Subject: spraying robot for glasshouse rows

We are a small firm that builds horticultural machines to order, usually one for each grower. Several tomato growers want their staff out of the spray, so we need a self-propelled spraying robot that runs on the heating pipes between the rows. We expect to build 20 a year.

It follows a fixed route along the concrete path, turns into a row, drives on to the pipes, sprays both sides and comes back out, all unattended. The path is 2.5 m wide and often wet. The pipes are 51 mm in diameter at 590 to 600 mm centres. Their head bend and first 700 mm lie on the concrete. Between the plants there is 1.05 m of free width.

It must carry 300 kg of liquid and spray at 15 bar. In one visit to a row it has to reach leaves from 0.5 to 2.5 m above the floor. Young crops are lower, and we don't want to spray over them. It has to pass a 2.5 m door, and at work stay under the crop wire at 3.2 m. Staff fill it from a hose, so the mouth should be below 1.1 m.

We need at least 0.6 m/s on the path and 0.8 m/s on the pipes, and five hours' work from a 24 V supply that charges overnight. Dry, it should weigh no more than 350 kg, as growers hoist it between houses.

People work in the same rows. It must slow down before it reaches them and stop at a touch. If it fails halfway down a row, two people must be able to push it out. Everything gets wet with spray and is washed down.

We have a general metal workshop with machining, cutting, forming, welding and assembly, and regular suppliers for castings, forgings, mouldings, rubber, gears, coatings, electronics and standard components.

**Design reasoning**

**What the row and the path demand**

I take 285 kg dry and 300 kg of liquid: 585 kg, or 5,740 N. The load cases are the full robot on the floor, the full robot on the pipes, the climb between the two, and hoisting. The path decides the steering, the door and the leaves decide the boom, and the filling height decides the tank.

**Turning on a 2.5 m path**

Two driven wheels in the middle turn the robot on the spot, with a caster at each corner. The furthest corner of the front bumper is 1,035 mm ahead and 420 mm out, so the turning circle is 2 × √(1,035² + 420²) = 2.23 m. With the driven wheels 700 mm further back, that corner would sweep 3.6 m, which the path doesn't have.

Fixed wheels would lose their grip over a dip, so each sits on a sprung arm of 10 mm S355. The spring gives 13.6 N/mm × 39 mm = 530 N, and the lever of 305 to 190 mm makes that 850 N at the tyre. The casters share the other 4,040 N, about 1,010 N each, and are rated for 200 kg.

Each wheel has a 400 W motor with brake and a 60:1 worm reducer: 1.27 × 60 × 0.6 = 45.7 N m, taken as 45, or 333 N at the 135 mm radius. The wheel runs on its own pair of 6205 bearings, so the reducer carries no weight. If an arm bottoms with half the robot on it, 2,870 N acts 40 mm outside the outer bearing. That puts 75 MPa in the 25 mm shaft of C45, and a side push of 700 N at the tyre would add 62 MPa.

**Getting on to the pipes and off again**

The front axle is driven, because it is on the pipes first and leaves them last. Its rollers rise 11 mm on to a pipe. A single undriven axle behind would put 1,870 N on each roller, so I use a bogie with four idlers at about 935 N each. Its leading rollers climb 1 mm and its rear ones 16 mm. Then the front casters hang 10.5 mm clear and the rear ones 7.5 mm.

Flanges run outside the pipes. At 600 mm centres they still clear each pipe by 1.5 mm.

The front rollers are aluminium with a 7 mm polyurethane tread, hollowed to the pipe for grip. A 500 W motor, a 20:1 planetary reducer and a 1:1 chain give 28 N m, or 467 N at the 60 mm radius. With 2,000 N on the axle and friction of 0.2, a wet pipe takes only 400 N, so grip sets the limit.

The axle is 25 mm C45. Its weak section is the 8 mm hole for the sprocket's pin. There the rollers' load and the chain's pull at rated torque combine to 111 N m, about 160 MPa before any notch effect. The hole about doubles that, and it reverses with every turn: some 320 MPa, more than C45 endures for long. Before release the axle must be thicker there, or the sprocket held without a cross hole.

**A frame that keeps the load low**

Low sills of 30 × 30 × 3 tube and deck rails of 40 × 40 × 2, tied by gussets and webs, make a shallow truss. Ahead of the deck rails I count on the nose sills alone. The front axle's 1,000 N a side acts 208 mm ahead of the sill's rear end, which gives about 84 MPa in S235.

At 20 a year, sawn tube and laser-cut, folded sheet need no tooling beyond a welding jig. The frame is powder coated. Four lifting blocks take M20 eye bolts.

**A tank that can be filled from the floor**

An upright tank 600 mm across would need 1,060 mm of height for 300 L. Standing on the same tray, its mouth would be near 1.6 m. A tank 1,360 mm long and 443 mm high holds about 307 L and puts the filler's rim at 988 mm. With sides 20 mm lower it would hold only 292 L.

It is rotationally moulded HDPE with a 5 mm wall, since that process needs only a simple mould and gives a hollow body with a sump in one piece. It rests in a folded tray under two straps. The batteries and pump lie beneath it.

**Spraying from 0.5 to 2.5 m**

A fixed boom with a nozzle at 2.5 m would have its top elbow above the 2.5 m door. So two pipes with seven nozzles each, 290 mm apart, ride on a slide with 600 mm of lift. Their nozzles stand at 425 to 2,165 mm when low and 1,025 to 2,765 mm when raised. The robot can spray low on the way in and high on the way out. A hand valve on each side shuts off the top two nozzles for young crops, and each nozzle's drip stop has a shut-off of its own for lower ones.

The boom weighs about 13 kg, or 128 N, so the 500 N self-locking actuator has ample force for weight and friction. It takes 20 s for the full stroke.

Fourteen nozzles at 0.6 L/min take 8.4 L/min and the tank's stirring jet 2.4. A 12 L/min, 20 bar plunger pump covers both. Spray pipes are 304 and the manifold is brass.

**Slowing for people, stopping at a touch**

Two ultrasonic sensors at each end bring the speed down to 0.15 m/s. From there the bumper stops the robot: 6 mm to the switch, 9 mm while the brakes bite in 60 ms, and 0.15² / (2 × 0.68) = 17 mm under braking. That is 32 mm of a 40 mm stroke. The range sensors also shut the spray valves, or staff ahead would be sprayed. The valves stay shut for 12 s after the last echo, while the robot creeps 12 × 0.15 = 1.8 m, because someone who steps aside to the bumper's end is no longer seen. The plants on that stretch are left unsprayed. Whether mist drifts beyond the sensors' field is to be tested.

Each bar is pinned to two arms that slide independently, so a blow on its tip can't jam them. The bumper switches and the stop button open a safety relay, which drops two contactors in series and the brakes' supply.

**Power, cables and hoses**

Two 12.8 V, 150 Ah batteries hold 3,840 Wh. At 40 A they charge in about four hours. They slide out on the right with the tank in place.

The switchgear sits in a sealed cabinet of 1.5 mm 304 at the rear, with cables entering through glands. Magnetic guide sensors follow a tape on the path. Leads to the swing arms and the bogie run round bends between fixed and moving ends. Two hose loops follow the boom, and the tank's hoses go round bends so that the tank can shift in its tray.

**Assembly and service**

The chassis is welded and coated first. Then come the front axle and its drive, the brake's release knob, low sensors, bumpers and casters, followed by batteries and pump while the deck is open. Floor drives and bogie go in from below. Cabinet, upper frame, tank and mast follow from above.

The suction valve shuts so that the strainer can be cleaned with a full tank. For a dead robot, a cable leads from the lever of the rail motor's brake to a locking pull knob at the rear, because the lever is at the front, out of reach from the path. Two jack bolts lift the floor wheels 10 mm, so that it rolls on its casters. Before each run the controller turns the rail motor against its shut brake, so that a knob left out is noticed.

**Check against the brief**

- Pipes at 590 to 600 mm: partly met. At 600 mm the flanges clear by 1.5 mm. At 590 mm, with one flange against its pipe, the opposite leading roller runs on its inner edge, so these 40 mm rollers must be made wider inward.
- Turning on 2.5 m: met, 2.23 m. With pressure-sensitive edges on the bumpers' ends, kept within the free width, it is at most 2 × √(1,035² + 525²) = 2.32 m.
- Free width 1.05 m: met without the pressure-sensitive edges named below. It is 840 mm over the bumpers, and about 925 mm if casters swing fully outward. That leaves 62 mm on each side, but on pipes at 590 mm the flanges let the robot shift 1.5 + 5 = 6.5 mm, so 56 mm remain. Whether the edges fit there, clear of the plants, is to be checked.
- Liquid 300 kg: met for volume. The frame's 84 MPa in the nose sills is well under the 235 MPa of S235, but it comes back in every row, so the fatigue of their end welds has to be worked out, and the front axle must be changed as said above. The tank holds about 307 L. The last 20 mm of its sides give 0.2 × 5.7 × 13.5 dm = 15 L of that; without them it would hold 292 L.
- 15 bar at the nozzles: to be tested; the pump is rated for 20 bar.
- Unattended route: to be tested. Sensors for the tape, the pipes and row marks are fitted.
- Leaves from 0.5 to 2.5 m: met, in two passes of one visit.
- Young crops: partly met. Each nozzle has its own shut-off, set by hand; with the hand valves alone the highest open one would stand at about 1.6 m. At the plants, 415 mm away, an 80° fan has risen 415 × tan 40° = 350 mm, so the lowest nozzle, 435 mm up, still sprays over crops below about 0.8 m. A narrower fan for those has to be worked out; the model has none.
- Door and wire: met, 2.23 m lowered and 2.84 m raised on the pipes.
- Filling height: met, 988 mm.
- Speed: met on the path, at 0.7 m/s. On the pipes the drive could give 0.94 m/s and is set to 0.8 m/s, which is to be tested in a row: from about 0.8 m ahead of the bumper the range sensors' lobes reach plants at the edge of the free width, which could hold the robot to 0.15 m/s. So the field there ends at 0.75 m: slowing takes (0.8² − 0.15²) / (2 × 0.68) = 0.45 m, leaving 0.3 m to respond.
- Five hours: to be tested. The batteries allow 768 W on average, and the nozzles and stirring jet take 270 W of hydraulic power.
- Overnight charging: met, given a 40 A charger, which stands off the robot.
- Dry mass: 285 kg estimated. Even 20% more would pass; to be weighed.
- Hoisting: four eye bolts are fitted, and a single M20 may carry 1,200 kg upright. They stand 345 mm out, the tray and cabinet 300 mm, so the slings need a spreader, still to be designed; a proof lift is to be done.
- Slowing and stopping for people: missed beside the robot, otherwise to be tested. Nobody beside a turning robot is sensed: its sides need pressure-sensitive edges outside the casters' swing, the bumpers' ends need them too, and the turning speed must be worked out from their give. On the path, range sensors must also cover the bumpers' ends. The model that follows has neither these edges nor these added sensors, and that holds up its release.
- Pushing out by hand: the force is to be tested. The brake can be released from behind: its knob ends at 927 mm and the rear bumper's face is at 1,005 mm, so a hand reaches in about 80 mm.
- Wet and wash-down: to be tested. Coated mild steel depends on its coating staying whole.

Apart from the front axle's, the thinnest margin is the climb. The bogie's rear rollers need an estimated 780 N with a full tank, and the tyres give about 830 N only if wet concrete offers a friction of 0.65 under the 640 N then on each, so this is to be tested. Below 780 / 1,280 = 0.61 the tyres slip, and stronger wheel springs are needed. The climb also asks about 53 N m of each floor drive, above its rated 45 but within its peak of 100. The robot also creeps for 12 s after each start or reversal, because the sensors' narrow lobes miss what stands close to the bumper's ends. Casters can swing about 42 mm outside the bumpers in a turn, and the boom's slack hoses may stand slightly ahead of the front one. A guide must keep them behind its face; the model has none so far.

design.py (build123d, millimetres) builds the pieces and their assembly, and ends with product, the parts list, where each made piece names the folder of its shop programs. Its other words: bodies: what moves as one, the first standing still; joins: how the copies of a body hold; joints: a tree, each at 0 in the pose drawn; stops: copies that meet at the end of a range; loops: pins that close a linkage; couples: gears, screws, belts and cables; rolls: how it runs on the floor; springs: their two ends; cables: drawn only; order: each copy with the way it comes from, and how far; show: about six seconds of the product at work; along: threaded on before the wire is fixed; carries: the load of its use; yearly: how many are made in a year; spec: the ratings, loads, sizes and flows of such a product; drives: what moves each axis; tools: tool points with their payload. Part 1 of 6:

FILE: design.py
"""Greenhouse pipe-rail spraying robot. The mast end (-x) is the front; the origin lies on the floor, midway between the floor wheels."""

import functools
import math

from build123d import *


SIDES = (-1, 1)
HALF = 300  # half the width of deck, tray and cabinet

# Chassis: a low ladder of sills and cross tubes, and a deck above it
SILL, SILL_WALL, SILL_Y, SILL_Z = 30, 3, 300, 220
SILL_OUT, SILL_IN, SILL_LOW, SILL_TOP = SILL_Y + SILL / 2, SILL_Y - SILL / 2, SILL_Z - SILL / 2, SILL_Z + SILL / 2
NOSE_X, NOSE_H, CROSS_X, TAIL_X = -710, 40, (-537, -190, 285, 655), 870
GUSSET_T, GUSSET_Y = 6, (240, 330)
SILL_SPANS = list(zip([NOSE_X + SILL / 2] + [x + SILL / 2 + GUSSET_T for x in CROSS_X], [x - SILL / 2 for x in CROSS_X] + [TAIL_X + SILL / 2]))
DECK, TUBE_WALL, DECK_Z, DECK_X, DECK_BEVEL = 40, 2, 300, (-525, 885), 30
DECK_Y, DECK_LOW, DECK_TOP = HALF - DECK / 2, DECK_Z - DECK / 2, DECK_Z + DECK / 2
DECK_HOLES_X, DECK_HOLE_D, VENT_D = (-82, 118), 10, 4
CRUSH_D, CRUSH_HOLE = 16, 16.5  # sleeves that keep bolts from denting the deck's tubes
SPRING_X, SPRING_Y = 115, 240  # the floor wheels' springs
JOIST_X = (DECK_X[0] + DECK / 2, -100, 470, 760)
PLATE_X, PLATE_W, PLATE_T = (-120, 770), 450, 2  # deck plate
PLATE_TOP = DECK_TOP + PLATE_T
WEB_T, WEB_LOW, WEB_DEEP, WEB_SLOT = 4, 215, 165, (56, 14)
WEB_SLOTS_X, WEB_SLOTS_Z, WEB_SCREWS_X, TONGUE_X = ((-330, -240), (495, 592)), (249, 183), (-70, 45), (110, 140)
BED_Y, BED_L = 62, 290  # the two tubes under the mast
BLOCK_X, BLOCK_L, BLOCK_W, BLOCK_WALL, BLOCK_LOW, BLOCK_TOP, CAP_T = (-358, 417), 120, 60, 3, 141, 232, 20
BLOCK_Y, EYE_TURN = SILL_OUT + BLOCK_W / 2, 55

# Casters: 125 wheel, plate 100 x 80 with holes 80 x 60
CASTER_X, CASTER_Y, CASTER_H, CASTER_D, CASTER_W, CASTER_TRAIL = (-571, 830), 365, 155, 125, 32, 35
CASTER_HOLES, CASTER_PLATE_T, CASTER_TURN, CASTER_EYE = (80, 60), 4, (0, 25), (16, -52, 14)
BRACKET_L, BRACKET_W, BRACKET_T, BRACKET_LIP = 120, 95, 5, 26

# Floor wheels, each on a sprung swing arm
WHEEL_D, WHEEL_W, WHEEL_Y, RIM_D, WHEEL_HOLE_D, WHEEL_HOLE_PCD, WHEEL_RECESS = 270, 55, 350, 226, 48, 134, 6
AXLE_Z = WHEEL_D / 2
SHAFT_D, SHAFT_PLAY, SHAFT_GRIP, KEY_W, KEY_H, KEY_L, KEYWAY_DEPTH = 25, 0.03, 0.01, 8, 7, 36, 4  # key DIN 6885 A 8 x 7
SWING_X, SWING_Z, SWING_Y, SWING_T, SWING_RANGE = CROSS_X[1], 150, 266, 10, 3
HANGER_T, HANGER_W, HANGER_LOW, PIN_D, PIN_L = 5, 44, 128, 12, 60  # pins: ISO 7379 12 x 60
HANGER_HOLES, HANGER_HOLE_Z = 16, 134
PIN_HOLE, BOLT_HOLE, SHORT_THREAD, LONG_THREAD = PIN_D + 0.1, 8.2, 18, 24
BUSH_D, BUSH_L, BUSH_FLANGE, BOSS_D, BOSS_L = 16, 20, 2, 30, 45.5
BOSS_Y = SILL_OUT - PIN_L / 2
HOUSING_Y, HOUSING_D, HOUSING_FLANGE_D, HOUSING_FLANGE_T, HOUSING_L, HOUSING_LIP, HOUSING_PCD = SWING_Y + SWING_T, 66, 108, 10, 72, 3, 85
B6205, B6204 = (25, 33.6, 52, 15), (20, 28.6, 47, 14)  # bore, inner ring, outside, width
HOUSING_SEAT, ROLLER_SEAT = (size[2] - 0.02 for size in (B6205, B6204))  # N7 in steel
COLLAR_Y, COLLAR_D = HOUSING_Y + HOUSING_L - HOUSING_LIP, 32
WORM_W, WORM_SLEEVE_L, WORM_DROP, WORM_FLANGE_X = 88, 96, 50, -80  # size 50 worm reducer
WORM_TILT, POST_D, POST_L = 10, 14, 25  # the worm lies above the shaft, clear of the rails' head bend; posts keep its motor off the pivot
WORM_Y = SWING_Y - POST_L - WORM_W / 2
SHAFT_Y = (WORM_Y - WORM_SLEEVE_L / 2 + 1, WHEEL_Y + WHEEL_W - WHEEL_RECESS - 1)
KEY_Y = (WORM_Y, WHEEL_Y + 25)
WASHER_D, WASHER_T, SHAFT_CENTRE, HUB_PCD, HUB_THREAD = 46, 5, 8, 36, 10
CLIP_D, CLIP_T, CLIP_GROOVE, CLIP_LUG = 23.9, 1.2, 1.3, 4.4  # DIN 471 25 x 1.2; the wheel bearings alone locate the shaft, and the reducer's sleeve slides on its key
MOTOR_FLANGE, MOTOR_FLANGE_T, MOTOR_PCD, MOTOR_D, WHEEL_STACK, RAIL_STACK = 80, 10, 90, 76, 105, 120
PAD_TOP, PAD_T, PAD_SLOT, GUIDE_D = 171, 8, (16, 12), 25
GUIDE_STROKE = round((SPRING_X - SWING_X) * math.sin(math.radians(SWING_RANGE)) + 0.8, 1)
GUIDE_L, DROOP_Z, DROOP_WASHER = DECK_LOW - PAD_TOP - GUIDE_STROKE, PAD_TOP - PAD_T - GUIDE_STROKE, (30, 10.5, 2.5)
JACK_Z, JACK_L, JAM_NUT = DECK_TOP + 8, 200, (10, 16, 5)  # 22 turns out of its guide, this bolt lifts the wheel 10 clear, and a dead robot rolls on its casters
WHEEL_SPRING = dict(wire=5, outer=38, active_coils=13, free_length=148, fitted_length=DECK_LOW - PAD_TOP)  # 850 N at the tyre, and still 640 as it pushes the bogie up on to the pipes

# Rail gear, for heating pipes of 51 mm at 590 to 600 centres, whose head bend and first 700 mm lie on the concrete, so that the floor wheels push until all rollers are up.
# The front axle drives: it is on the pipes first and leaves them last. It rises 11 on them and the bogie's pivot 8.5, so the front casters hang 10.5 clear and the rear ones 7.5.
# Between the pipes nothing hangs lower than 52.
FLANGE_Y, FLANGE_T, ROLLER_W, ROLLER_PCD, ROLLER_BORE = 327, 6, 62, 76, 40
FRONT_X, FRONT_Z, FRONT_TREAD, FRONT_FLANGE_D, RAIL_GAUGE = -760, 100, 120, 172, 595
TREAD_T, HOLLOW_R, HOLLOW_DEPTH, TREAD_EDGE, TREAD_DRAFT = 7, 40, 4, 4, 0.5  # polyurethane of 95 Shore A, hollowed to the pipe; a full tank's 1000 N press it in 0.5
FRONT_CORE, HOLLOW_AT = FRONT_TREAD + 2 * (HOLLOW_DEPTH - TREAD_T), (FRONT_TREAD / 2 + HOLLOW_R, RAIL_GAUGE / 2 - FLANGE_Y + ROLLER_W)
SHELF_X, SHELF_Y, SHELF_T, STAY_Y, STAY_T, UCFL_HOLES, UCFL_HOLE_D, UCFL_T = (-820, -660), 200, 6, 215, 6, 99, 16, 14
ROCKER_X, ROCKER_Z, ROCKER_Y, ROCKER_L, ROCKER_W, ROCKER_H = BLOCK_X[1], 102, 350, 470, 20, 50
ROCKER_REACH, ROCKER_RANGE, ROCKER_SCREWS, ROCKER_POCKET_X, ROCKER_POCKET = 212, 4.1, 50, 100, 35
RAIL_Z, LEAD_D, TREAD_D, REAR_FLANGE_D, LEAD_W, DEAD_D, DEAD_SEAT = 90, 80, 110, 146, 40, 20, 5  # the idlers climb 1 and 16 on to the pipes
DEAD_POCKET, ROCKER_POCKET_D, SPACER_TUBE, END_PLAY, ROLLER_PLAY = DEAD_D + 0.5, 15, (25, 21), 0.5, 0.05
LEAD_X, RAIL_X = ROCKER_X - ROCKER_REACH, ROCKER_X + ROCKER_REACH
SADDLE_L, SADDLE_T, SADDLE_LIP, SADDLE_Y = 276, 4, 20, 347
ROCKER_SPRING = dict(wire=2, outer=14, active_coils=9, free_length=53, fitted_length=BLOCK_LOW - SADDLE_T - ROCKER_Z - ROCKER_H / 2 + ROCKER_POCKET)  # ahead of each pivot only: it balances the heavy rear rollers, so the bogie hangs level
TIE_TOP, TIE_T, RAIL_SENSOR_X, RAIL_SENSOR_Y = ROCKER_Z - ROCKER_H / 2, 6, 374, 298  # the bogie's cross plate, with a sensor over each pipe
PITCH, LINKS, TEETH, CHAIN_ROLLER, SPROCKET_T, CHAIN_Y = 12.7, 40, 16, 8.5, 6, -50  # ISO 606 08B-1
PITCH_R, CHAIN_SPAN = PITCH / 2 / math.sin(math.pi / TEETH), PITCH * (LINKS - TEETH) / 2
HUB_D, HUB_L, HUB_FIX, CROSS_PIN = 45, 22, 13, 8  # the sprockets' hubs
GEAR_Z, GEAR_Y, GEAR_L, GEAR_PCD, MOUNT_T, TAKE_UP = 135, -20, 100, 100, 6, (-1, 4)  # size 80 planetary reducer
CHAIN_TILT = math.asin((GEAR_Z - FRONT_Z) / CHAIN_SPAN)
GEAR_X, ROLLER_KEY_Y = FRONT_X + CHAIN_SPAN * math.cos(CHAIN_TILT), FLANGE_Y - ROLLER_W / 2
GUARD_T, GUARD_POST, GUARD_GAP, GUARD_SCREWS, GUARD_NOTCH = 1.5, 35, 5, (36, 28), 30
RELEASE_X, RELEASE_Y, RELEASE_Z, RELEASE_W, RELEASE_D, RELEASE_THREAD = (CROSS_X[0], TAIL_X + 10), (224, 240), SILL_TOP + 17, 26, 12, 14  # the rail brake's release: a stop for its cable behind the motor's lever, and a knob at the rear

# Bumpers: each bar is pinned to two arms that slide by themselves in acetal liners, so a blow on its tip turns it and can't cock them; sizes run from the arm's tail.
# Two range sensors at each end bring the robot down from 0.8 to 0.15 m/s, which takes 0.45 m on wet pipes and up to 0.3 m to respond; their field ends 0.75 m beyond the bar there, short of the plants, and 1.1 m on the path.
# Their lobes are flat, 17 degrees to each side and 5 up and down: they pass beside the boom and over the bars, and span the bars' whole width from 0.47 m ahead and 0.66 m behind.
# From 0.15 m/s it stops in 32 of the bumper's 40: 6 to the switch, 9 in the 60 ms until the brakes bite, 17 under them. Nothing rigid stands within that stroke.
ARM, ARM_OUT, ARM_BOLT, BAR_PIN, BUMPER_TRAVEL, SEAT_D, SEAT_L, SEAT_HOLE = 25, 275, 125, 287, 40, 20, 26, 10
SLEEVE, SLEEVE_FROM, SLEEVE_L, LINER_L, LINER_FLANGE, LINER_PLAY = 35, 12, 180, 30, 3, 0.5
ARM_L, ARM_SLOT, BAR_SLOT, BAR_WINDOW = BAR_PIN + SEAT_HOLE, (BUMPER_TRAVEL + 8, 8.4), (18, 8.4), (58, ARM + 1.5)  # the bar's slot also takes up the welded frame's error
BUMPERS = ((-1, -710, 120, 133), (1, 700, 245, 100))  # way out, x of the tails, y and z of the arms
BUMPER_L, BAR, BAR_T, BAR_WASHER, NOSE_BOX, NOSE_BOX_Z, BLADE = 840, (30, 40), 3, (18, 8.4, 4), (40, 50, 440), -8, (10, 40, -18)
BUMPER_SPRING = dict(wire=1.6, outer=18, active_coils=26, free_length=175, fitted_length=BAR_PIN - ARM_BOLT - 2 * (SEAT_L - SEAT_HOLE))
SWITCH_AT, SWITCH_HOLES, SWITCH_T, MARKER_T, HANGER_FINGER = (-6, 15), (12, 28), 20, 12, 20
RANGE_Y, RANGE_SENSOR, RANGE_SCREWS = 190, (60, 28, 26), 44
GUIDE_Z, GUIDE_SCREWS, TAB_T, HUB_Y, HUB_SCREWS, HUB_PORTS = 76, 50, 5, (0, 125), 144, [16 * k - 56 for k in range(8)]
HOOD_Y, HOOD_TOP, HOOD_L, HOOD_W, HOOD_H, HOOD_R, HOOD_SCREWS, SOCKET_X = -55, 240, 75, 90, 48, 20, 50, 926  # the hood ends 5 short of the rear bar's face at full stroke
HOSE_DROP, HOSE_PARK, HOSE_SAG, DRAIN_HOSE = (725, -241), (CROSS_X[2], -300, 184), (560, -300, 166), 22  # the drain hose; its free end is drawn out of a tab and led to a can

# Upper frame, tray and ducts
LEG, LEG_X, LEG_Y, LEG_VENT_Z = 30, (-500, -140, 310, 670), 282, 353
LEG_CAP_T, LEG_BOLT_Y, LEG_WASHER, FRAME_PAD, FRAME_HOLE, FRAME_ACCESS = 8, 250, (23, 8.4, 4), (36, 6), 14, 26  # the pads' holes take up 3 of the two weldments' error
TOP_H, TOP_LOW, TOP_X, BEARER_X, STRUT, STRUT_WALL, STRUT_X = 20, 490, (-607, 749), (-592, -345, -100, 140, 385, 520, 734), 15, 1.5, (-599, 741)
TRAY_X, TRAY_Z, TRAY_H, TRAY_T, NOTCH_W, NOTCH_Z = (-620, 758), TOP_LOW + TOP_H, 70, 2.5, 38, 533
DUCT_X, DUCT_W, DUCT_H, DUCT_Z, DUCT_PITCH, DUCT_WALL, DUCT_WINDOWS = (-582, 768), 25, 30, 394, 18, 1.5, (-20, 600)
RIGHT_DUCT_X = (LEG_X[1] - LEG / 2, DUCT_X[1])  # it leaves the batteries' bay open

# Tank
TANK_X, TANK_Z = 68, TRAY_Z + TRAY_T
TANK_L, TANK_W, TANK_H, TANK_TOP_W, TANK_KNEE, TANK_R, TANK_WALL = 1360, 586, 443, 410, 238, 25, 5
SLOPE = math.atan2((TANK_W - TANK_TOP_W) / 2, TANK_H - TANK_KNEE)
SCOOP_DEPTH, SCOOP_L, SCOOP_FLARE, SCOOP_RAMP = 14, 660, 40, 65
SIGHT_X, SIGHT_W, SIGHT_DEPTH, SIGHT_LOW, SIGHT_UP, SIGHT_HOLE = -497, 46, 20, 55, 180, 14
NECK_D, NECK_H, LID_D, LID_H = 200, 32, 236, 34
MOUTH_D, MOUTH_BIT, BASKET_RIM, BASKET_H = 176, 50, (188, 3), 220
TANK_HEEL, TANK_FOOT_W = 75, 544  # the sides lean in within the tray, so that its rim stops them and not the straps' nuts
SUMP_X, SUMP_L, SUMP_W, SUMP_H, SUMP_R, SUMP_BLEND, SUMP_PLAY = 627, 152, 380, 45, 20, 8, 16
SUCTION_AT, DRAIN_AT, FLOAT_AT = ((SUMP_X + x, y, TANK_Z - SUMP_H) for x, y in ((-32, 140), (32, -140), (0, 45)))
BYPASS_AT, JET_AT, PORT_D, PORT_ROOM = (470, -195, TANK_Z), (450, 200, TANK_Z), 25, 80  # the tray's end walls stop the tank long before a port meets its hole
G12, G12_PITCH, PORT_BOSS, COCK_AXIS, COCK_REACH = 20.96, 1.814, 14, 22, 44  # G1/2 bosses and their angle valves
PORTS = (SUCTION_AT, DRAIN_AT, FLOAT_AT, BYPASS_AT, JET_AT)
STRAP_X, STRAP_W, STRAP_T, STRAP_R, STRAP_SCREWS, STRAP_SCREW_Z, STRAP_SLOT = (-441, 577), 50, 2, 8, 28, 555, (545, 628)

# Batteries and pump set. The batteries slide out between two legs on the right, where their poles and the fuse are
BATTERY_X, BATTERY, BATTERY_GAP, BATTERY_FOOT, BATTERY_BOLTS = (LEG_X[0] + LEG_X[1]) / 2, (155, 460, 155), 3, (25, 6), 40
PAN, PAN_LIP, CLAMP_W, CLAMP_T, POLE_X, POLE_Z, POLE_D, POLE_H, FUSE = (326, 550), 16, 20, 5, 45, 440, 22, 14, (40, 22, 18)
BATTERY_Z, BATTERY_END, BATTERY_BOLT_Y = DECK_TOP + PLATE_T, BATTERY[1] / 2, (BATTERY[1] + BATTERY_FOOT[0]) / 2
BATTERIES_X = [BATTERY_X + x for x in (-(BATTERY[0] + BATTERY_GAP) / 2, (BATTERY[0] + BATTERY_GAP) / 2)]
PUMP_X, BOBBIN_H, PUMP_FOOT_T, PUMP_AXIS = 10, 20, 6, 62
PUMP_Z, PUMP_FEET = PLATE_TOP + BOBBIN_H, [(x, y) for x in (-62, 62) for y in (-35, 150)]
MANIFOLD_X, MANIFOLD_L, MANIFOLD, G14, G14_PITCH = 250, 140, 40, 13.16, 1.337  # ports G1/4
VALVES, GAUGE_AT, MANIFOLD_BOLTS, MANIFOLD_POST = ((40, -1), (40, 1), (120, 1)), 80, ((10, 13), (130, -13)), 40  # a valve's coil sweeps a radius of 58 as it is screwed in, clear of its neighbour and the deck
VALVE_Z, STRAINER_AT, STRAINER_SCREWS = PLATE_TOP + MANIFOLD_POST + MANIFOLD / 2, (425, -140, SUCTION_AT[2] - PORT_BOSS - COCK_AXIS), 84  # its bowl comes out over the duct

# Cabinet and console
CAB_X, CAB_L, CAB_H, CAB_KNEE, CAB_TOP_W, SHEET, CAB_LIP = 772, 148, 612, 418, 410, 1.5, 22
CAB_BACK, CAB_TOP, CAB_BOLTS_X = CAB_X + CAB_L, DECK_TOP + CAB_H, (795, 850)
CAB_FOOT_T = 6
DOOR_GAP, DOOR_LIP, HINGE_Z, HINGE_OUT, LATCH_Y, LATCH_Z, DOOR_RANGE = 10, 14, (335, 635), 6, 255, (697, 375), 207
HINGE_X, HINGE_LEAF, HINGE_SCREWS = CAB_BACK + DOOR_GAP / 2, 2, [(48, 36), (48, 54)]
DOOR_RIB, DOOR_RAIL_L, DOOR_RAIL_Z, UPRIGHT_Y, UPRIGHT_Z = (18, 3), 540, (355, 718), 175, (344, 905)  # ribs carry the seal's load to hinges and latches
DOOR_X = CAB_BACK + DOOR_GAP + DOOR_LIP
EAR_L, EAR_H, EAR_T, EAR_X = 34, 78, 4, 903
ROOF_RIB, GASKET_T, GASKET_SQUEEZE = (20, 3), 3, 1
CONSOLE_X, CONSOLE_W, CONSOLE_RETURN, FACE_SCREWS = 776, 300, 26, (16, 128)
CONSOLE = ((0, 0), (0, 232), (-29, 271), (42, 312), (135, 156), (67, 150), (67, 0))  # side outline, from the foot of its front
FACE_L = math.dist(CONSOLE[3], CONSOLE[4])
PANEL_AT, PANEL_CUT, KNOB_AT, BUTTON_S, BUTTON_Y, BUTTON_D = (72.5, -50), (92, 103), (60, 85), 138, (-105, -20, 60), 22.3  # down the face, across
PANEL_SCREWS = [(x, y) for x in (-36, 36) for y in (-58, 58)]
HOLDER_X, HOLDER_L, HOLDER_W, HOLDER_H, HOLDER_LIP = 845, 75, 340, 66, 18
WAY_X, WAY_D = 810, 40  # cable way into the console
AERIAL_AT, AERIAL_D, AERIAL_L, AERIAL_THREAD = (815, 185, CAB_TOP), 12, 195, 14  # on the roof, to the right of the console
BACKPLATE_X, BACKPLATE_T, BACKPLATE_Z, BACKPLATE_W = CAB_X + 12, 2, (470, 885), 510
BACKPLATE_POSTS, GEAR_FACE = [(s * y, z) for y, z in ((240, 485), (160, 868)) for s in SIDES], CAB_X + 14
DRIVER_Y, DRIVER_Z, DRIVER_SCREWS, CONTACTOR_Y, CONTACTOR_SCREWS = (-200, -95, 10), 600, 140, (100, 160, 220), 92
DIN_Z, DIN_L, DIN_SCREWS, MODULE_Y = 738, 460, 440, (-194, -113, -36, 40, 92, 129, 162, -162, 195)  # EN 60715 35 x 7.5
BOARD_Z, BOARD, BOARD_T, BOARD_POST, BOARD_HOLES = 836, (150, 84), 1.6, 12, [(x, y) for x in (-70, 0, 70) for y in (-37, 37)]
BOARD_PLUGS = dict(front=(-54, -33), valves=(-36, -33), float=(-16, -33), rear=(20, -33), pump=(42, -33), supply=(56, -33),
                   lift=(-54, 33), drivers=(-38, 33), panel=(-18, 33), knob=(16, 33), start=(34, 33), radio=(54, 33))
WALL_GLANDS = [(y, 400) for y in (-262, -195, -35, FLOAT_AT[1], CONTACTOR_Y[0], 200, 240)]
FLOOR_GLANDS, ISOLATOR_AT, ISOLATOR_SCREWS = [(835, y) for y in (-215, -175, -135, -95, HOOD_Y, -15, 25, 69, 109, 160)], (880, 600), 48
GLAND_D = {place: 20 for place in WALL_GLANDS + FLOOR_GLANDS} | {place: 25 for place in (WALL_GLANDS[4], *FLOOR_GLANDS[:7:2])}  # M25 for pump, motors and charging
GLAND = {20: (24, 26, 11, 26, 5), 25: (30, 32, 15, 32, 6)}  # across flats, length, bore; its nut's flats and height

# Mast: a fixed column, and a slide that carries the two spray pipes
MAST_X, COLUMN_Z, COLUMN_L, COLUMN_W, COLUMN_D, COLUMN_T, COLUMN_LIPS = -810, 520, 1240, 64, 76, 2.5, 104
SLOT_Z, SLOT_L, SLOT_W, RIB_Z, RIB_T, RIB_OUT = (1005, 1295, 1585), 190, 44, (860, 1150, 1440, 1725), 5, 6
BASE_X, BASE_W, BASE_T, BASE_BOLTS_X, FOOT_T, FOOT_TOP = (-812, -620), 170, 8, (-790, -645), 4, 640
BASE_TOP, RAM_X, RAM_Z, LIFT = DECK_TOP + BASE_T, MAST_X + COLUMN_D / 2, (735, 1715), 600  # the actuator; its rod's end lies above the top window, so only the plain rod moves behind one
ROD_D, ROD_PIN_L, LUG_END = 25, 22, 12  # pin and lug stay within the rod's outline where they enter the column
STUD_Z, STUD_L = (965, 1565), 25  # on the column's back
SLIDE_X, SLIDE_Z, SLIDE_L, SLIDE_W, SLIDE_D, SLIDE_T, SLIDE_PITCH = -838, 560, 1205, 118, 44, 2, 95
SLIDE_HOLE_D, SLIDE_HOLES = 70, [145 + 2 * SLIDE_PITCH * k for k in range(6)]
SLIDE_TEETH = [start + SLIDE_PITCH * k for start, count in ((0, 2), (530, 3)) for k in range(count)]
CHEEK_X, CHEEK_Z, CHEEK_H, CHEEK_T, CHEEK_HOLES, CHEEK_ENDS = (-903, -797), (908, 1533), 320, 3, 72, 130
SHOE_X, SHOE_W, SHOE_L, SHOE_GROOVE, SHOE_SCREW_X, SHOE_SCREWS = (-835, -797), 16, 50, (3, 9.5), -823, 30
PIPE_X, PIPE_Y, PIPE_D, PIPE_WALL, PIPE_Z, COUPLING_L = -921, 35, 20, 1.5, (335, 1720, 2205), 20
NOZZLE_Z, FEED_Z, CLAMP_SCREWS, BRIDGE_T = [425 + 290 * k for k in range(7)], 1345, 33, 6  # clamps DIN 3015
UNION_Y, UNION_Z, HOSE_BAR_T, KNEE_T, PIPE_HOLE = 135, 715, 6, 6, 7
TIE, TIE_Z, UPPER_HOSE = (4.8, 1.2), 1955, 16  # a cable tie's width and thickness

# ISO screws and nuts, by thread
COARSE = {3: 0.5, 4: 0.7, 5: 0.8, 6: 1, 8: 1.25, 10: 1.5, 14: 2, 20: 2.5}
CLEAR = {3: 3.4, 4: 4.5, 5: 5.5, 6: 6.6, 8: 9, 10: 11, 14: 15}
HEXAGON = {6: (10, 4), 8: (13, 5.3), 10: (16, 6.4), 14: (21, 8.8)}  # across flats, head
LOCK_NUT = {6: (5.2, 7), 8: (6.8, 9.2), 10: (8.4, 11.4), 14: (12.8, 17)}  # hexagon, in all
CAP_HEAD = {4: 7, 5: 8.5, 6: 10, 8: 13}
BUTTON_HEAD = {3: (5.7, 1.65), 4: (7.6, 2.2), 5: (9.5, 2.75), 6: (10.5, 3.3), 8: (14, 4.4), 10: (17.5, 5.5)}
CLINCH = {4: (7.9, 2, 5.4), 6: (11, 4, 8.7)}  # body, height, shank
STANDOFF_D, RIVET_NUT, STRAP_WASHER = {3: 4.2, 6: 8.7}, (6, 10), (12, 6.4, 1.6)

CUT = Mode.SUBTRACT
ON_BASE = (Align.CENTER, Align.CENTER, Align.MIN)
UP, DOWN, FORE, AFT, NEAR, FAR = (0, 0, 1), (0, 0, -1), (-1, 0, 0), (1, 0, 0), (0, -1, 0), (0, 1, 0)


# ---------------------------------------------------------------- features, for use inside BuildPart


def block(xs, ys, zs, mode=Mode.ADD):
    """A box between two limits on each axis."""
    with Locations(tuple(sum(v) / 2 for v in (xs, ys, zs))):
        Box(*(abs(v[1] - v[0]) for v in (xs, ys, zs)), mode=mode)


def rod(d, start, way, length, mode=Mode.ADD):
    """A round from a point along a direction."""
    with Locations(Plane(start, z_dir=way)):
        Cylinder(d / 2, length, align=ON_BASE, mode=mode)


def hexagon(flats, start, way, length):
    with BuildSketch(Plane(start, z_dir=way)) as section:
        RegularPolygon(flats / 2, 6, major_radius=False)
    extrude(section.sketch, length, dir=way)


def blind(d, start, way, depth):
    """A drilled hole that ends in the drill's point."""
    rod(d, start, way, depth, CUT)
    with Locations(Plane(Vector(start) + Vector(way) * depth, z_dir=way)):
        Cone(d / 2, 0, d / 2 / math.tan(math.radians(59)), align=ON_BASE, mode=CUT)


def tapped(d, start, way, depth):
    """A blind thread, drilled three pitches deeper."""
    blind(round(d - COARSE[d] + 0.01, 1), start, way, depth + 3 * COARSE[d])
    rod(d, start, way, depth, CUT)


def turned(profile):
    """A body of revolution about z, from (diameter, z) corners."""
    with BuildSketch(Plane.XZ) as section:
        Polygon(*[(d / 2, z) for d, z in profile], align=None)
    revolve(section.sketch, Axis.Z)


def box_tube(w, h, wall, length, vent=False):
    """A hollow section along x, about the origin; a vent lets a tube breathe that is welded shut."""
    with BuildSketch(Plane.YZ) as section:
        RectangleRounded(w, h, wall + 1)
        RectangleRounded(w - 2 * wall, h - 2 * wall, 1, mode=CUT)
    extrude(section.sketch, length / 2, both=True)
    if vent:
        rod(VENT_D, (0, 0, 0), DOWN, h, CUT)


def beside(points, gaps, closed=False):
    """The corners of a line that runs to the left of the given one, by a gap for each stretch."""
    ends = list(zip(points, [*points[1:], *points[:closed]]))
    lefts = [Vector(a[1] - b[1], b[0] - a[0]).normalized() for a, b in ends]
    corners = []
    for k, point in enumerate(points):
        i, j = ((k - 1) % len(ends), k) if closed else (max(k - 1, 0), min(k, len(ends) - 1))
        m, n = lefts[i], lefts[j]
        det = m.cross(n).Z
        shift = Vector(gaps[i] * n.Y - gaps[j] * m.Y, gaps[j] * m.X - gaps[i] * n.X) / det if abs(det) > 1e-9 else m * gaps[i]
        corners.append((point[0] + shift.X, point[1] + shift.Y))
    return corners


def folded(plane, points, t, r):
    """The section of a sheet that lies to the left of a line, with bends of inner radius r."""
    other = beside(points, [t] * len(points))
    with BuildSketch(plane) as section:
        Polygon(*points, *reversed(other), align=None)
        for a, b, c, d in zip(points, points[1:], points[2:], other[1:]):
            left = (Vector(b) - Vector(a)).cross(Vector(c) - Vector(b)).Z > 0
            for corner, radius in ((b, r + t * left), (d, r + t * (not left))):
                fillet(section.vertices().sort_by_distance((*corner, 0))[0], radius)
    return section.sketch


def pan(outline, t, heights, relief=0):
    """A sheet on z = 0 with a flange folded up on each side that has a height; the outline runs anticlockwise."""
    corners = beside(outline, [2 * t * bool(h) for h in heights], closed=True)
    with BuildSketch() as floor:
        Polygon(*corners, align=None)
    extrude(floor.sketch, t, dir=UP)
    for a, b, h in zip(corners, [*corners[1:], corners[0]], heights):
        if h:
            along = (Vector(b) - Vector(a)).normalized()
            edge = Plane(Vector(a) + along * relief, x_dir=along.cross(Vector(UP)), z_dir=-along)
            extrude(folded(edge, [(-1, 0), (2 * t, 0), (2 * t, h)], t, t), math.dist(a, b) - 2 * relief, dir=along)


def oblong(x0, x1, y0, y1):
    return [(x0, y0), (x1, y0), (x1, y1), (x0, y1)]


def about(size):
    return (-size / 2, size / 2)


def circle_of(pcd, count=4, start=45):
    """Points on a pitch circle."""
    return [(pcd / 2 * math.cos(a), pcd / 2 * math.sin(a)) for a in (math.radians(start + 360 * k / count) for k in range(count))]


def ring(outside, inside, length):
    with BuildPart() as part:
        Cylinder(outside / 2, length, align=ON_BASE)
        Cylinder(inside / 2, length, align=ON_BASE, mode=CUT)
    return part.part


def plain_tube(w, h, wall, length, vent=False):
    with BuildPart() as tube:
        box_tube(w, h, wall, length, vent)
    return tube.part


# ---------------------------------------------------------------- chassis


def sill(k):
    return plain_tube(SILL, SILL, SILL_WALL, SILL_SPANS[k][1] - SILL_SPANS[k][0], vent=k < 4)


def make_nose_sill():
    return sill(0)


def make_front_sill():
    return sill(1)


def make_middle_sill():
    return sill(2)


def make_bogie_sill():
    return sill(3)


def make_tail_sill():
    return sill(4)


def make_cross_tube():
    return plain_tube(SILL, SILL, SILL_WALL, 2 * SILL_OUT)


RANGE_HOLES = [s * RANGE_Y + y for s in SIDES for y in about(RANGE_SCREWS)]


def make_nose_tube():
    with BuildPart() as tube:
        box_tube(SILL, NOSE_H, SILL_WALL, 2 * SILL_OUT)
        for x in about(HUB_SCREWS):
            rod(RIVET_NUT[0], (HUB_Y[0] + x, 0, 0), NEAR, SILL, CUT)  # for the sensor hub
        for x in RANGE_HOLES:
            rod(RIVET_NUT[0], (x, 0, 0), FAR, SILL, CUT)  # for the range sensors
    return tube.part


def make_tail_tube():
    with BuildPart() as tube:
        box_tube(SILL, SILL, SILL_WALL, 2 * SILL_IN)
        for x in about(HUB_SCREWS):
            rod(RIVET_NUT[0], (HUB_Y[1] + x, 0, 0), FAR, SILL, CUT)  # for the sensor hub
        for x in about(HOOD_SCREWS):
            rod(RIVET_NUT[0], (HOOD_Y + x, 0, 0), NEAR, SILL, CUT)  # for the hood
        for x in RANGE_HOLES:
            rod(RIVET_NUT[0], (x, 0, 0), NEAR, SILL, CUT)  # for the range sensors
    return tube.part


def make_gusset():
    """Stands between a cross tube and the next sill, and carries the deck rail."""
    inner, outer = (y - SILL_Y for y in GUSSET_Y)
    with BuildPart() as gusset:
        with BuildSketch(Plane.YZ):
            Polygon((inner, 0), (outer, 0), (outer, 15), (HALF - SILL_Y, DECK_LOW - SILL_LOW), (inner + 20, DECK_LOW - SILL_LOW), (inner, SILL), align=None)
        extrude(amount=GUSSET_T / 2, both=True)
    return gusset.part


def web(k, low, slots_x, slots_z):
    """A plate behind sill k, up to the deck rail; its origin is the middle of its top edge."""
    middle = sum(SILL_SPANS[k]) / 2
    with BuildPart() as plate:
        with BuildSketch(Plane.XZ):
            Rectangle(SILL_SPANS[k][1] - SILL_SPANS[k][0], DECK_LOW - low, align=(Align.CENTER, Align.MAX))
            with Locations(*[(x - middle, z - DECK_LOW) for x in slots_x for z in slots_z]):
                SlotOverall(*WEB_SLOT, mode=CUT)
        extrude(amount=WEB_T / 2, both=True)
    return plate.part


def make_front_web():
    return web(1, WEB_LOW, WEB_SLOTS_X[0], WEB_SLOTS_Z[:1])


def make_rear_web():
    return web(3, WEB_DEEP, WEB_SLOTS_X[1], WEB_SLOTS_Z)


def make_middle_web():
    """Its tongue hangs beside the swing arm's tail and takes side blows."""
    middle = sum(SILL_SPANS[2]) / 2
    front, (neck, back) = SILL_SPANS[2][0] - middle, (x - middle for x in TONGUE_X)
    with BuildPart() as plate:
        with BuildSketch(Plane.XZ):
            Polygon((front, 0), (front, WEB_LOW - DECK_LOW), (neck, WEB_LOW - DECK_LOW), (neck, SWING_Z - DECK_LOW), (back, SWING_Z - DECK_LOW), (back, 0), align=None)
            with Locations(*[(x - middle, WEB_SLOTS_Z[0] - DECK_LOW) for x in WEB_SCREWS_X]):
                Circle(CLEAR[8] / 2, mode=CUT)
        extrude(amount=WEB_T / 2, both=True)
    return plate.part


def sleeved_hole(x, y, thread):
    """Through a deck tube; the upper wall takes the sleeve."""
    rod(CLEAR[thread], (x, y, 0), DOWN, DECK, CUT)
    rod(CRUSH_HOLE, (x, y, 0), UP, DECK, CUT)


def make_crush_sleeve():
    return ring(CRUSH_D, CLEAR[10], DECK - TUBE_WALL)


def make_deck_rail():
    middle, length = sum(DECK_X) / 2, DECK_X[1] - DECK_X[0]
    with BuildPart() as rail:
        box_tube(DECK, DECK, TUBE_WALL, length)
        split(bisect_by=Plane((length / 2, 0, DECK / 2), z_dir=(-1, 0, math.tan(math.radians(DECK_BEVEL)))))
        for x in DECK_HOLES_X:
            rod(DECK_HOLE_D, (x - middle, -DECK, 0), FAR, 2 * DECK, CUT)
        for x in CAB_BOLTS_X:
            sleeved_hole(x - middle, 0, 8)
    return rail.part


def make_joist():
    return plain_tube(DECK, DECK, TUBE_WALL, 2 * (HALF - DECK), vent=True)


def make_spring_joist():
    with BuildPart() as tube:
        box_tube(DECK, DECK, TUBE_WALL, 2 * (HALF - DECK))
        for s in SIDES:
            sleeved_hole(s * SPRING_Y, 0, 10)
    return tube.part


def make_mast_bed():
    with BuildPart() as tube:
        box_tube(DECK, DECK, TUBE_WALL, BED_L)
        for x in BASE_BOLTS_X:
            sleeved_hole(x - DECK_X[0] + BED_L / 2, 0, 10)
    return tube.part


def make_deck_plate():
    with BuildPart() as plate:
        with BuildSketch():
            RectangleRounded(PLATE_X[1] - PLATE_X[0], PLATE_W, 10)
            with Locations((-sum(PLATE_X) / 2, 0)):
                with Locations(*[(PUMP_X + x, y) for x, y in PUMP_FEET], *[(MANIFOLD_X + x, y) for x, y in MANIFOLD_BOLTS], *[(STRAINER_AT[0], STRAINER_AT[1] + y) for y in about(STRAINER_SCREWS)]):
                    Circle(CLEAR[6] / 2, mode=CUT)
        extrude(amount=PLATE_T)
    return plate.part


BATTERY_BOLTS_AT = [(x + dx, BATTERY_BOLT_Y) for x in BATTERIES_X for dx in about(BATTERY_BOLTS)]


def make_battery_pan():
    """Lies across the deck rails; its lips guide the batteries in."""
    with BuildPart() as tray:
        pan(oblong(*about(PAN[0]), *about(PAN[1])), PLATE_T, (0, PAN_LIP, 0, PAN_LIP))
        with Locations(*[(x - BATTERY_X, y) for x, y in BATTERY_BOLTS_AT]):
            Hole(CLINCH[6][2] / 2)
    return tray.part


def make_battery_clamp():
    """Spans the pan from lip to lip; the batteries' inner feet slide under it."""
    with BuildPart() as bar:
        Box(PAN[0] - 2 * PLATE_T, CLAMP_W, CLAMP_T, align=ON_BASE)
    return bar.part


def make_lifting_block():
    return plain_tube(BLOCK_L, BLOCK_W, BLOCK_WALL, BLOCK_TOP - BLOCK_LOW)


def make_block_cap():
    with BuildPart() as cap:
        with BuildSketch():
            RectangleRounded(BLOCK_L - 2 * BLOCK_WALL, BLOCK_W - 2 * BLOCK_WALL, 3)
        extrude(amount=CAP_T)
        Hole(10)  # M20, for a DIN 580 eye bolt
    return cap.part


def make_caster_bracket():
    """Its origin is the swivel axis, on the underside; +y points away from the sill."""
    inner, high = SILL_OUT - CASTER_Y, SILL_TOP - CASTER_H - 3
    outer, half = inner + BRACKET_W, BRACKET_L / 2
    with BuildPart() as bracket:
        section = folded(Plane.XZ.offset(-inner), [(-half, high), (-half, 0), (half, 0), (half, high)], BRACKET_T, BRACKET_T)
        extrude(section, BRACKET_W, dir=FAR)
        with BuildSketch(Plane.YZ):
            Polygon((inner + 12, high), (outer, BRACKET_LIP), (outer, high), align=None)
        extrude(amount=BRACKET_L, both=True, mode=CUT)
        with GridLocations(*CASTER_HOLES, 2, 2):
            Hole(CLEAR[8] / 2)
    return bracket.part


def make_caster_back():
    with BuildPart() as plate:
        with BuildSketch(Plane.XZ):
            Rectangle(BRACKET_L - 10, SILL_LOW - CASTER_H, align=(Align.CENTER, Align.MIN))
        extrude(amount=BRACKET_T / 2, both=True)
    return plate.part


def make_swing_hanger():
    with BuildPart() as plate:
        with BuildSketch(Plane.XZ) as outline:
            Polygon(*oblong(*about(HANGER_W), HANGER_LOW - SWING_Z, SILL_LOW - SWING_Z), align=None)
            fillet(outline.vertices().group_by(Axis.Y)[0], 4)
            Circle(PIN_HOLE / 2, mode=CUT)
            with Locations((0, HANGER_HOLE_Z - SWING_Z)), GridLocations(HANGER_HOLES, 0, 2, 1):
                Circle(VENT_D / 2, mode=CUT)
        extrude(amount=HANGER_T / 2, both=True)
    return plate.part


def make_saddle():
    """Straddles a rocker arm, and stops it at both ends; its origin is the pivot."""
    top, half = BLOCK_LOW - ROCKER_Z, PIN_L / 2
    with BuildPart() as saddle:
        extrude(folded(Plane.YZ, [(half, -15), (half, top), (-half, top), (-half, -15)], SADDLE_T, SADDLE_T), SADDLE_L / 2, both=True)
        with BuildSketch(Plane.XZ):
            for s in SIDES:
                Polygon((s * 13, -15), (s * SADDLE_L, -15), (s * SADDLE_L, top - SADDLE_LIP), (s * 44, top - SADDLE_LIP), align=None)
            Circle(PIN_HOLE / 2)
        extrude(amount=PIN_L, both=True, mode=CUT)
    return saddle.part


def make_axle_shelf():
    with BuildPart() as plate:
        with BuildSketch():
            RectangleRounded(SHELF_X[1] - SHELF_X[0], SILL_OUT - SHELF_Y, 3)
        extrude(amount=SHELF_T)
    return plate.part


def make_axle_stay():
    """Carries a UCFL205 flange bearing; its origin is on the axle."""
    top = SILL_LOW - SHELF_T - FRONT_Z
    with BuildPart() as plate:
        with BuildSketch(Plane.XZ):
            Polygon((-68, -20), (-30, -38), (30, -38), (68, -20), (90, top), (SHELF_X[0] - FRONT_X + 8, top), (-68, 20), align=None)
            Circle(18, mode=CUT)
            with GridLocations(UCFL_HOLES, 0, 2, 1):
                Circle(CLEAR[14] / 2, mode=CUT)
        extrude(amount=STAY_T / 2, both=True)
    return plate.part


def make_sensor_tab():
    """Hangs a guide sensor from a cross tube; its origin is level with the sensor's screws."""
    with BuildPart() as plate:
        with BuildSketch(Plane.YZ):
            Polygon(*oblong(*about(GUIDE_SCREWS + 26), -15, SILL_Z + 8 - GUIDE_Z), align=None)
            with GridLocations(GUIDE_SCREWS, 0, 2, 1):
                Circle(2.5, mode=CUT)  # M5
        extrude(amount=TAB_T / 2, both=True)
    return plate.part


def make_drain_tab():
    """Parks the drain hose's free end."""
    with BuildPart() as plate:
        with BuildSketch(Plane.YZ) as outline:
            Polygon(*oblong(*about(DRAIN_HOSE + 14), -DRAIN_HOSE / 2 - 7, SILL_LOW - HOSE_PARK[2]), align=None)
            fillet(outline.vertices().group_by(Axis.Y)[0], 12)
            Circle(DRAIN_HOSE / 2 + 1, mode=CUT)
        extrude(amount=HOSE_BAR_T / 2, both=True)
    return plate.part


def release_tab(hole):
    """Stands on a tube under the deck; its origin is the middle of its foot."""
    high = RELEASE_Z - SILL_TOP
    with BuildPart() as plate:
        with BuildSketch(Plane.YZ):
            Polygon(*oblong(*about(RELEASE_W), 0, 2 * high), align=None)
            with Locations((0, high)):
                Circle(hole / 2, mode=CUT)
        extrude(amount=TAB_T / 2, both=True)
    return plate.part


def make_cable_stop():
    """Lets the wire through and stops its casing."""
    return release_tab(3)


def make_release_tab():
    return release_tab(RELEASE_D + 0.3)


def make_charge_hood():
    """Made upside down: z = 0 is its top, x = 0 the face on the tail tube."""
    with BuildPart() as hood:
        pan(oblong(0, HOOD_L, *about(HOOD_W)), SHEET, (HOOD_H, 0, HOOD_H, HOOD_H))
        fillet(hood.edges().filter_by(Axis.Y).group_by(Axis.X)[-1].group_by(Axis.Z)[-1], HOOD_R)
        for y in about(HOOD_SCREWS):
            rod(CLEAR[4], (0, y, HOOD_TOP - SILL_Z), AFT, SHEET, CUT)
            rod(CLEAR[5], (SOCKET_X - TAIL_X - SILL / 2, y, 0), UP, SHEET, CUT)
    return hood.part


# ---------------------------------------------------------------- floor drives; round pieces have z outward


def make_swing_arm():
    """Its origin is the wheel's axis."""
    pivot, tail = (SWING_X, SWING_Z - AXLE_Z), (SPRING_X + 10, PAD_TOP - AXLE_Z - 12)
    with BuildPart() as arm:
        with BuildSketch(Plane.XZ):
            with BuildLine():
                Polyline((pivot[0], pivot[1] + 24), (0, 58), (tail[0], tail[1] + 20))
                ThreePointArc((tail[0], tail[1] + 20), (tail[0] + 20, tail[1]), (tail[0], tail[1] - 20))
                Polyline((tail[0], tail[1] - 20), (40, -58), (-40, -58), (pivot[0], pivot[1] - 24))
                ThreePointArc((pivot[0], pivot[1] - 24), (pivot[0] - 24, pivot[1]), (pivot[0], pivot[1] + 24))
            make_face()
            Circle(22.5, mode=CUT)
            with Locations(*circle_of(HOUSING_PCD, start=45 + WORM_TILT)):
                Circle(CLEAR[8] / 2, mode=CUT)
            with Locations(pivot):
                Circle(BOSS_D / 2 + 0.1, mode=CUT)
        extrude(amount=SWING_T / 2, both=True)
    return arm.part


def make_swing_boss():
    with BuildPart() as boss:
        turned([(BUSH_D, 0), (BOSS_D - 2, 0), (BOSS_D, 1), (BOSS_D, BOSS_L - 1), (BOSS_D - 2, BOSS_L), (BUSH_D, BOSS_L)])
    return boss.part


def make_spring_pad():
    with BuildPart() as pad:
        with BuildSketch():
            Rectangle(52, 2 * (SWING_Y - SPRING_Y))
            SlotOverall(*PAD_SLOT, mode=CUT)
        extrude(amount=PAD_T)
    return pad.part


SPRING_GUIDE = [(GUIDE_D - 6, 0), (GUIDE_D, 3), (GUIDE_D, GUIDE_L - 0.5), (GUIDE_D - 1, GUIDE_L)]


def make_spring_guide():
    """Its end is the bump stop. The jack bolt runs in its thread, and carries the washer that is the droop stop."""
    with BuildPart() as guide:
        turned([(10, 0), *SPRING_GUIDE, (CLEAR[10], GUIDE_L), (CLEAR[10], LONG_THREAD + 0.3), (10, LONG_THREAD)])
    return guide.part


HOUSING_OUTSIDE = [(HOUSING_FLANGE_D - 2, 0), (HOUSING_FLANGE_D, 1), (HOUSING_FLANGE_D, HOUSING_FLANGE_T), (HOUSING_D, HOUSING_FLANGE_T), (HOUSING_D, HOUSING_L - 1), (HOUSING_D - 2, HOUSING_L)]
HOUSING_INSIDE = [(HOUSING_SEAT + 2, 0), (HOUSING_SEAT, 1), (HOUSING_SEAT, HOUSING_L - HOUSING_LIP), (45, HOUSING_L - HOUSING_LIP), (45, HOUSING_L)]


def make_bearing_housing():
    """Seats two 6205 bearings."""
    with BuildPart() as housing:
        turned(HOUSING_OUTSIDE + HOUSING_INSIDE[::-1])
        with Locations(*circle_of(HOUSING_PCD)):
            Hole(CLEAR[8] / 2)
    return housing.part


SHAFT_L, SHAFT_FIT, CLIP_Z = SHAFT_Y[1] - SHAFT_Y[0], SHAFT_D - SHAFT_PLAY, HOUSING_Y - CLIP_GROOVE - SHAFT_Y[0]
STUB_SHAFT = [(d, y - SHAFT_Y[0]) for d, y in (
    (SHAFT_FIT - 2, SHAFT_Y[0]), (SHAFT_FIT, SHAFT_Y[0] + 1), (SHAFT_FIT, HOUSING_Y - 3), (SHAFT_D + SHAFT_GRIP, HOUSING_Y - 2), (SHAFT_D + SHAFT_GRIP, COLLAR_Y), (COLLAR_D, COLLAR_Y),
    (COLLAR_D, WHEEL_Y), (SHAFT_FIT, WHEEL_Y), (SHAFT_FIT, SHAFT_Y[1] - 1), (SHAFT_FIT - 2, SHAFT_Y[1]))]


def make_stub_shaft():
    with BuildPart() as shaft:
        turned([(0, 0), *STUB_SHAFT, (0, SHAFT_L)])
        with Locations((0, 0, CLIP_Z)):
            add(ring(COLLAR_D, CLIP_D, CLIP_GROOVE), mode=CUT)
        tapped(10, (0, 0, SHAFT_L), DOWN, LONG_THREAD)
        Cone(SHAFT_CENTRE / 2, 0, SHAFT_CENTRE / 2 / math.tan(math.radians(30)), align=ON_BASE, mode=CUT)  # centre for the tailstock
        with BuildSketch(Plane.YZ.offset(SHAFT_D / 2 - KEYWAY_DEPTH)):
            with Locations(*[(0, y - SHAFT_Y[0]) for y in KEY_Y]):
                SlotOverall(KEY_L, KEY_W, rotation=90)
        extrude(amount=KEY_H, mode=CUT)
    return shaft.part


SPACER_BORE = SHAFT_D + 0.2
BEARING_SPACER_L = COLLAR_Y - HOUSING_Y - 2 * B6205[3]


def make_bearing_spacer():
    return ring(COLLAR_D, SPACER_BORE, BEARING_SPACER_L)


def make_reducer_post():
    return ring(POST_D, CLEAR[8], POST_L)


HUB_HOLES = circle_of(HUB_PCD, 6, 30)


def make_hub_plate():
    with BuildPart() as plate:
        add(ring(WASHER_D, CLEAR[10], WASHER_T))
        with Locations(*HUB_HOLES):
            Hole(CLEAR[4] / 2)
    return plate.part


WHEEL_OUTSIDE = [(RIM_D - 2, 0), (RIM_D, 1), (RIM_D, WHEEL_W - 1), (RIM_D - 2, WHEEL_W)]
WHEEL_INSIDE = [(SHAFT_D + 2, 0), (SHAFT_D, 1), (SHAFT_D, WHEEL_W - WHEEL_RECESS), (WASHER_D + 4, WHEEL_W - WHEEL_RECESS), (WASHER_D + 4, WHEEL_W)]
HUB_KEYWAY = SHAFT_D / 2 - KEYWAY_DEPTH + KEY_H + 0.3


def make_wheel_disc():
    with BuildPart() as disc:
        turned(WHEEL_OUTSIDE + WHEEL_INSIDE[::-1])
        with PolarLocations(WHEEL_HOLE_PCD / 2, 6):
            Hole(WHEEL_HOLE_D / 2)
        block((0, HUB_KEYWAY), about(KEY_W), (0, WHEEL_W), CUT)
        for x, y in HUB_HOLES:
            tapped(4, (x, y, WHEEL_W - WHEEL_RECESS), DOWN, HUB_THREAD)
    return disc.part


def make_tyre():
    with BuildPart() as band:
        Cylinder(WHEEL_D / 2, WHEEL_W, align=ON_BASE)
        fillet(band.edges().filter_by(GeomType.CIRCLE), 6)
        Cylinder(RIM_D / 2, WHEEL_W, align=ON_BASE, mode=CUT)
    return band.part

# ---------------------------------------------------------------- rail gear


def make_rocker_arm():
    """Its origin is the pivot; +y is the face toward the other arm. One arm serves both sides, so it has two pockets; the spring goes in the forward one."""
    with BuildPart() as arm:
        Box(ROCKER_L, ROCKER_W, ROCKER_H)
        rod(BUSH_D, (0, -ROCKER_W / 2, 0), FAR, ROCKER_W, CUT)
        for s in SIDES:
            axle = (s * ROCKER_REACH, ROCKER_W / 2, RAIL_Z - ROCKER_Z)
            rod(CLEAR[10], axle, NEAR, ROCKER_W, CUT)
            rod(DEAD_POCKET, axle, NEAR, DEAD_SEAT, CUT)
            rod(ROCKER_POCKET_D, (s * ROCKER_POCKET_X, 0, ROCKER_H / 2), DOWN, ROCKER_POCKET, CUT)
            tapped(8, (s * ROCKER_SCREWS, 0, -ROCKER_H / 2), UP, SHORT_THREAD)
    return arm.part


def axle(d, length, thread):
    with BuildPart() as bar:
        Cylinder(d / 2, length)
        for s in SIDES:
            tapped(thread, (0, 0, s * length / 2), (0, 0, -s), LONG_THREAD)
    return bar.part


def make_bogie_axle():
    return axle(DEAD_D, 2 * (ROCKER_Y + DEAD_SEAT), 10)


def make_front_axle():
    """z runs across the robot; keyways and pin hole lie on +x."""
    with BuildPart() as shaft:
        add(axle(SHAFT_D, 2 * FLANGE_Y, 8))
        with BuildSketch(Plane.YZ.offset(SHAFT_D / 2 - KEYWAY_DEPTH)):
            with GridLocations(0, 2 * ROLLER_KEY_Y, 1, 2):
                SlotOverall(KEY_L, KEY_W, rotation=90)
        extrude(amount=KEY_H, mode=CUT)
        rod(CROSS_PIN, (-SHAFT_D, 0, CHAIN_Y + HUB_FIX), AFT, 2 * SHAFT_D, CUT)
    return shaft.part


def make_axle_spacer():
    return ring(*SPACER_TUBE, ROCKER_Y - FLANGE_Y - END_PLAY)


def make_lead_spacer():
    return ring(*SPACER_TUBE, 2 * (FLANGE_Y - LEAD_W))


def make_rear_spacer():
    return ring(*SPACER_TUBE, 2 * (FLANGE_Y - ROLLER_W))


def tread(d, width):
    return [(d - 4, 0), (d, 2), (d, width - 1), (d - 2, width)]


def seat(width):
    """A 6204 bearing's seat, from its shoulder to the face at width."""
    return [(ROLLER_BORE, width - B6204[3]), (ROLLER_SEAT, width - B6204[3]), (ROLLER_SEAT, width - 1), (ROLLER_SEAT + 2, width)]


def two_seats(width):
    return [(d, width - z) for d, z in seat(width)[::-1]] + seat(width)


FRONT_ROLLER_INSIDE = [(SHAFT_D + 2, 0), (SHAFT_D + ROLLER_PLAY, 1), (SHAFT_D + ROLLER_PLAY, ROLLER_W)]


def flanged_roller(d, inside):
    turned(tread(d, ROLLER_W) + inside[::-1])
    for x, y in circle_of(ROLLER_PCD):
        tapped(6, (x, y, ROLLER_W), DOWN, SHORT_THREAD)


def make_rail_roller():
    with BuildPart() as roller:
        flanged_roller(TREAD_D, two_seats(ROLLER_W))
    return roller.part


def make_lead_roller():
    with BuildPart() as roller:
        turned(tread(LEAD_D, LEAD_W) + two_seats(LEAD_W)[::-1])
    return roller.part


def make_front_roller():
    """Its rim follows the tread's hollow, which keys the tread sideways; it is knurled, blasted and primed for the bond."""
    with BuildPart() as roller:
        flanged_roller(FRONT_CORE, FRONT_ROLLER_INSIDE)
        with Locations((0, 0, HOLLOW_AT[1])):
            Torus(HOLLOW_AT[0], HOLLOW_R + TREAD_T, mode=CUT)
        block((0, HUB_KEYWAY), about(KEY_W), (0, ROLLER_W), CUT)
    return roller.part


def make_roller_tyre():
    """Leaves both edges of the rim bare; the mould closes on them and centres it."""
    rim, top = FRONT_CORE / 2, FRONT_CORE / 2 + TREAD_T
    with BuildPart() as band:
        with BuildSketch(Plane.XZ) as section:
            with Locations(HOLLOW_AT):
                Circle(HOLLOW_R + TREAD_T)
            Polygon(*oblong(0, rim, 0, ROLLER_W), align=None, mode=Mode.INTERSECT)
            Polygon((rim, TREAD_EDGE), (top, TREAD_EDGE + TREAD_DRAFT), (top, ROLLER_W - TREAD_EDGE - TREAD_DRAFT), (rim, ROLLER_W - TREAD_EDGE), align=None)
            with Locations(HOLLOW_AT):
                Circle(HOLLOW_R, mode=CUT)
            fillet(section.vertices().group_by(Axis.X)[-1], 2)
        revolve(axis=Axis.Z)
    return band.part


def disc(d, bore):
    with BuildPart() as plate:
        with BuildSketch():
            Circle(d / 2)
            Circle(bore / 2, mode=CUT)
            with Locations(*circle_of(ROLLER_PCD)):
                Circle(CLEAR[6] / 2, mode=CUT)
        extrude(amount=FLANGE_T)
    return plate.part


def make_rear_flange():
    return disc(REAR_FLANGE_D, ROLLER_BORE)


SUNK_D = 13.44  # ISO 10642 M6


def make_front_flange():
    with BuildPart() as flange:
        add(disc(FRONT_FLANGE_D, CLEAR[8]))
        with Locations(*[(x, y, FLANGE_T) for x, y in circle_of(ROLLER_PCD)]):
            CounterSinkHole(CLEAR[6] / 2, SUNK_D / 2, counter_sink_angle=90)
    return flange.part


def make_tie_plate():
    """Ties the rocker arms together; its origin is under the pivots."""
    with BuildPart() as plate:
        with BuildSketch():
            RectangleRounded(2 * ROCKER_SCREWS + 28, 2 * (ROCKER_Y + ROCKER_W), 3)
            with GridLocations(2 * ROCKER_SCREWS, 2 * ROCKER_Y + ROCKER_W, 2, 2):
                Circle(CLEAR[8] / 2, mode=CUT)
            with Locations(*[(RAIL_SENSOR_X - ROCKER_X, s * RAIL_SENSOR_Y) for s in SIDES]):
                Circle(9.25, mode=CUT)  # for M18 sensors
            with GridLocations(0, 180, 1, 3):
                SlotOverall(150, 64, rotation=90, mode=CUT)
        extrude(amount=TIE_T)
    return plate.part


def make_gear_mount():
    """Hangs from the nose tube and the first cross tube, and is the back of the chain case; its slots tension the chain. Its origin is the front axle."""
    top, nose, cross = SILL_LOW - FRONT_Z, NOSE_X - FRONT_X, CROSS_X[0] - FRONT_X
    with BuildPart() as mount:
        with BuildSketch(Plane.XZ):
            Polygon((-42, -30), (-20, -46), (20, -46), (205, -4), (cross + 11, 60), (cross + 11, top), (nose - 15, top), (-50, 15), align=None)
            Circle(GUARD_NOTCH / 2, mode=CUT)
            with Locations(Rot(0, 0, math.degrees(CHAIN_TILT))):
                with Locations((CHAIN_SPAN / 2, 0)), GridLocations(*GUARD_SCREWS, 2, 2):
                    Circle(2.5, mode=CUT)  # M5
                with Locations((CHAIN_SPAN + sum(TAKE_UP) / 2, 0)):
                    SlotCenterToCenter(TAKE_UP[1] - TAKE_UP[0], 60.6, mode=CUT)  # the reducer's 60 pilot
                    with Locations(*circle_of(GEAR_PCD)):
                        SlotCenterToCenter(TAKE_UP[1] - TAKE_UP[0], CLEAR[6], mode=CUT)
        extrude(amount=MOUNT_T, dir=NEAR)
    return mount.part


def make_chain_guard():
    """One of the chain case's two halves, made lying on its cheek; its origin is midway between the sprockets."""
    end, high, joint = CHAIN_SPAN / 2 + 46, 42.5, 0.5
    side = [(end, joint), (end, 17), (end - 26, high)]
    with BuildPart() as guard:
        pan(side + [(-x, y) for x, y in side[::-1]], GUARD_T, [GUARD_T + GUARD_POST - GUARD_GAP] * 5 + [0], relief=1)
        with GridLocations(CHAIN_SPAN, 0, 2, 1):
            Hole(GUARD_NOTCH / 2)
        with Locations((0, GUARD_SCREWS[1] / 2)), GridLocations(GUARD_SCREWS[0], 0, 2, 1):
            Hole(CLEAR[5] / 2)
    return guard.part
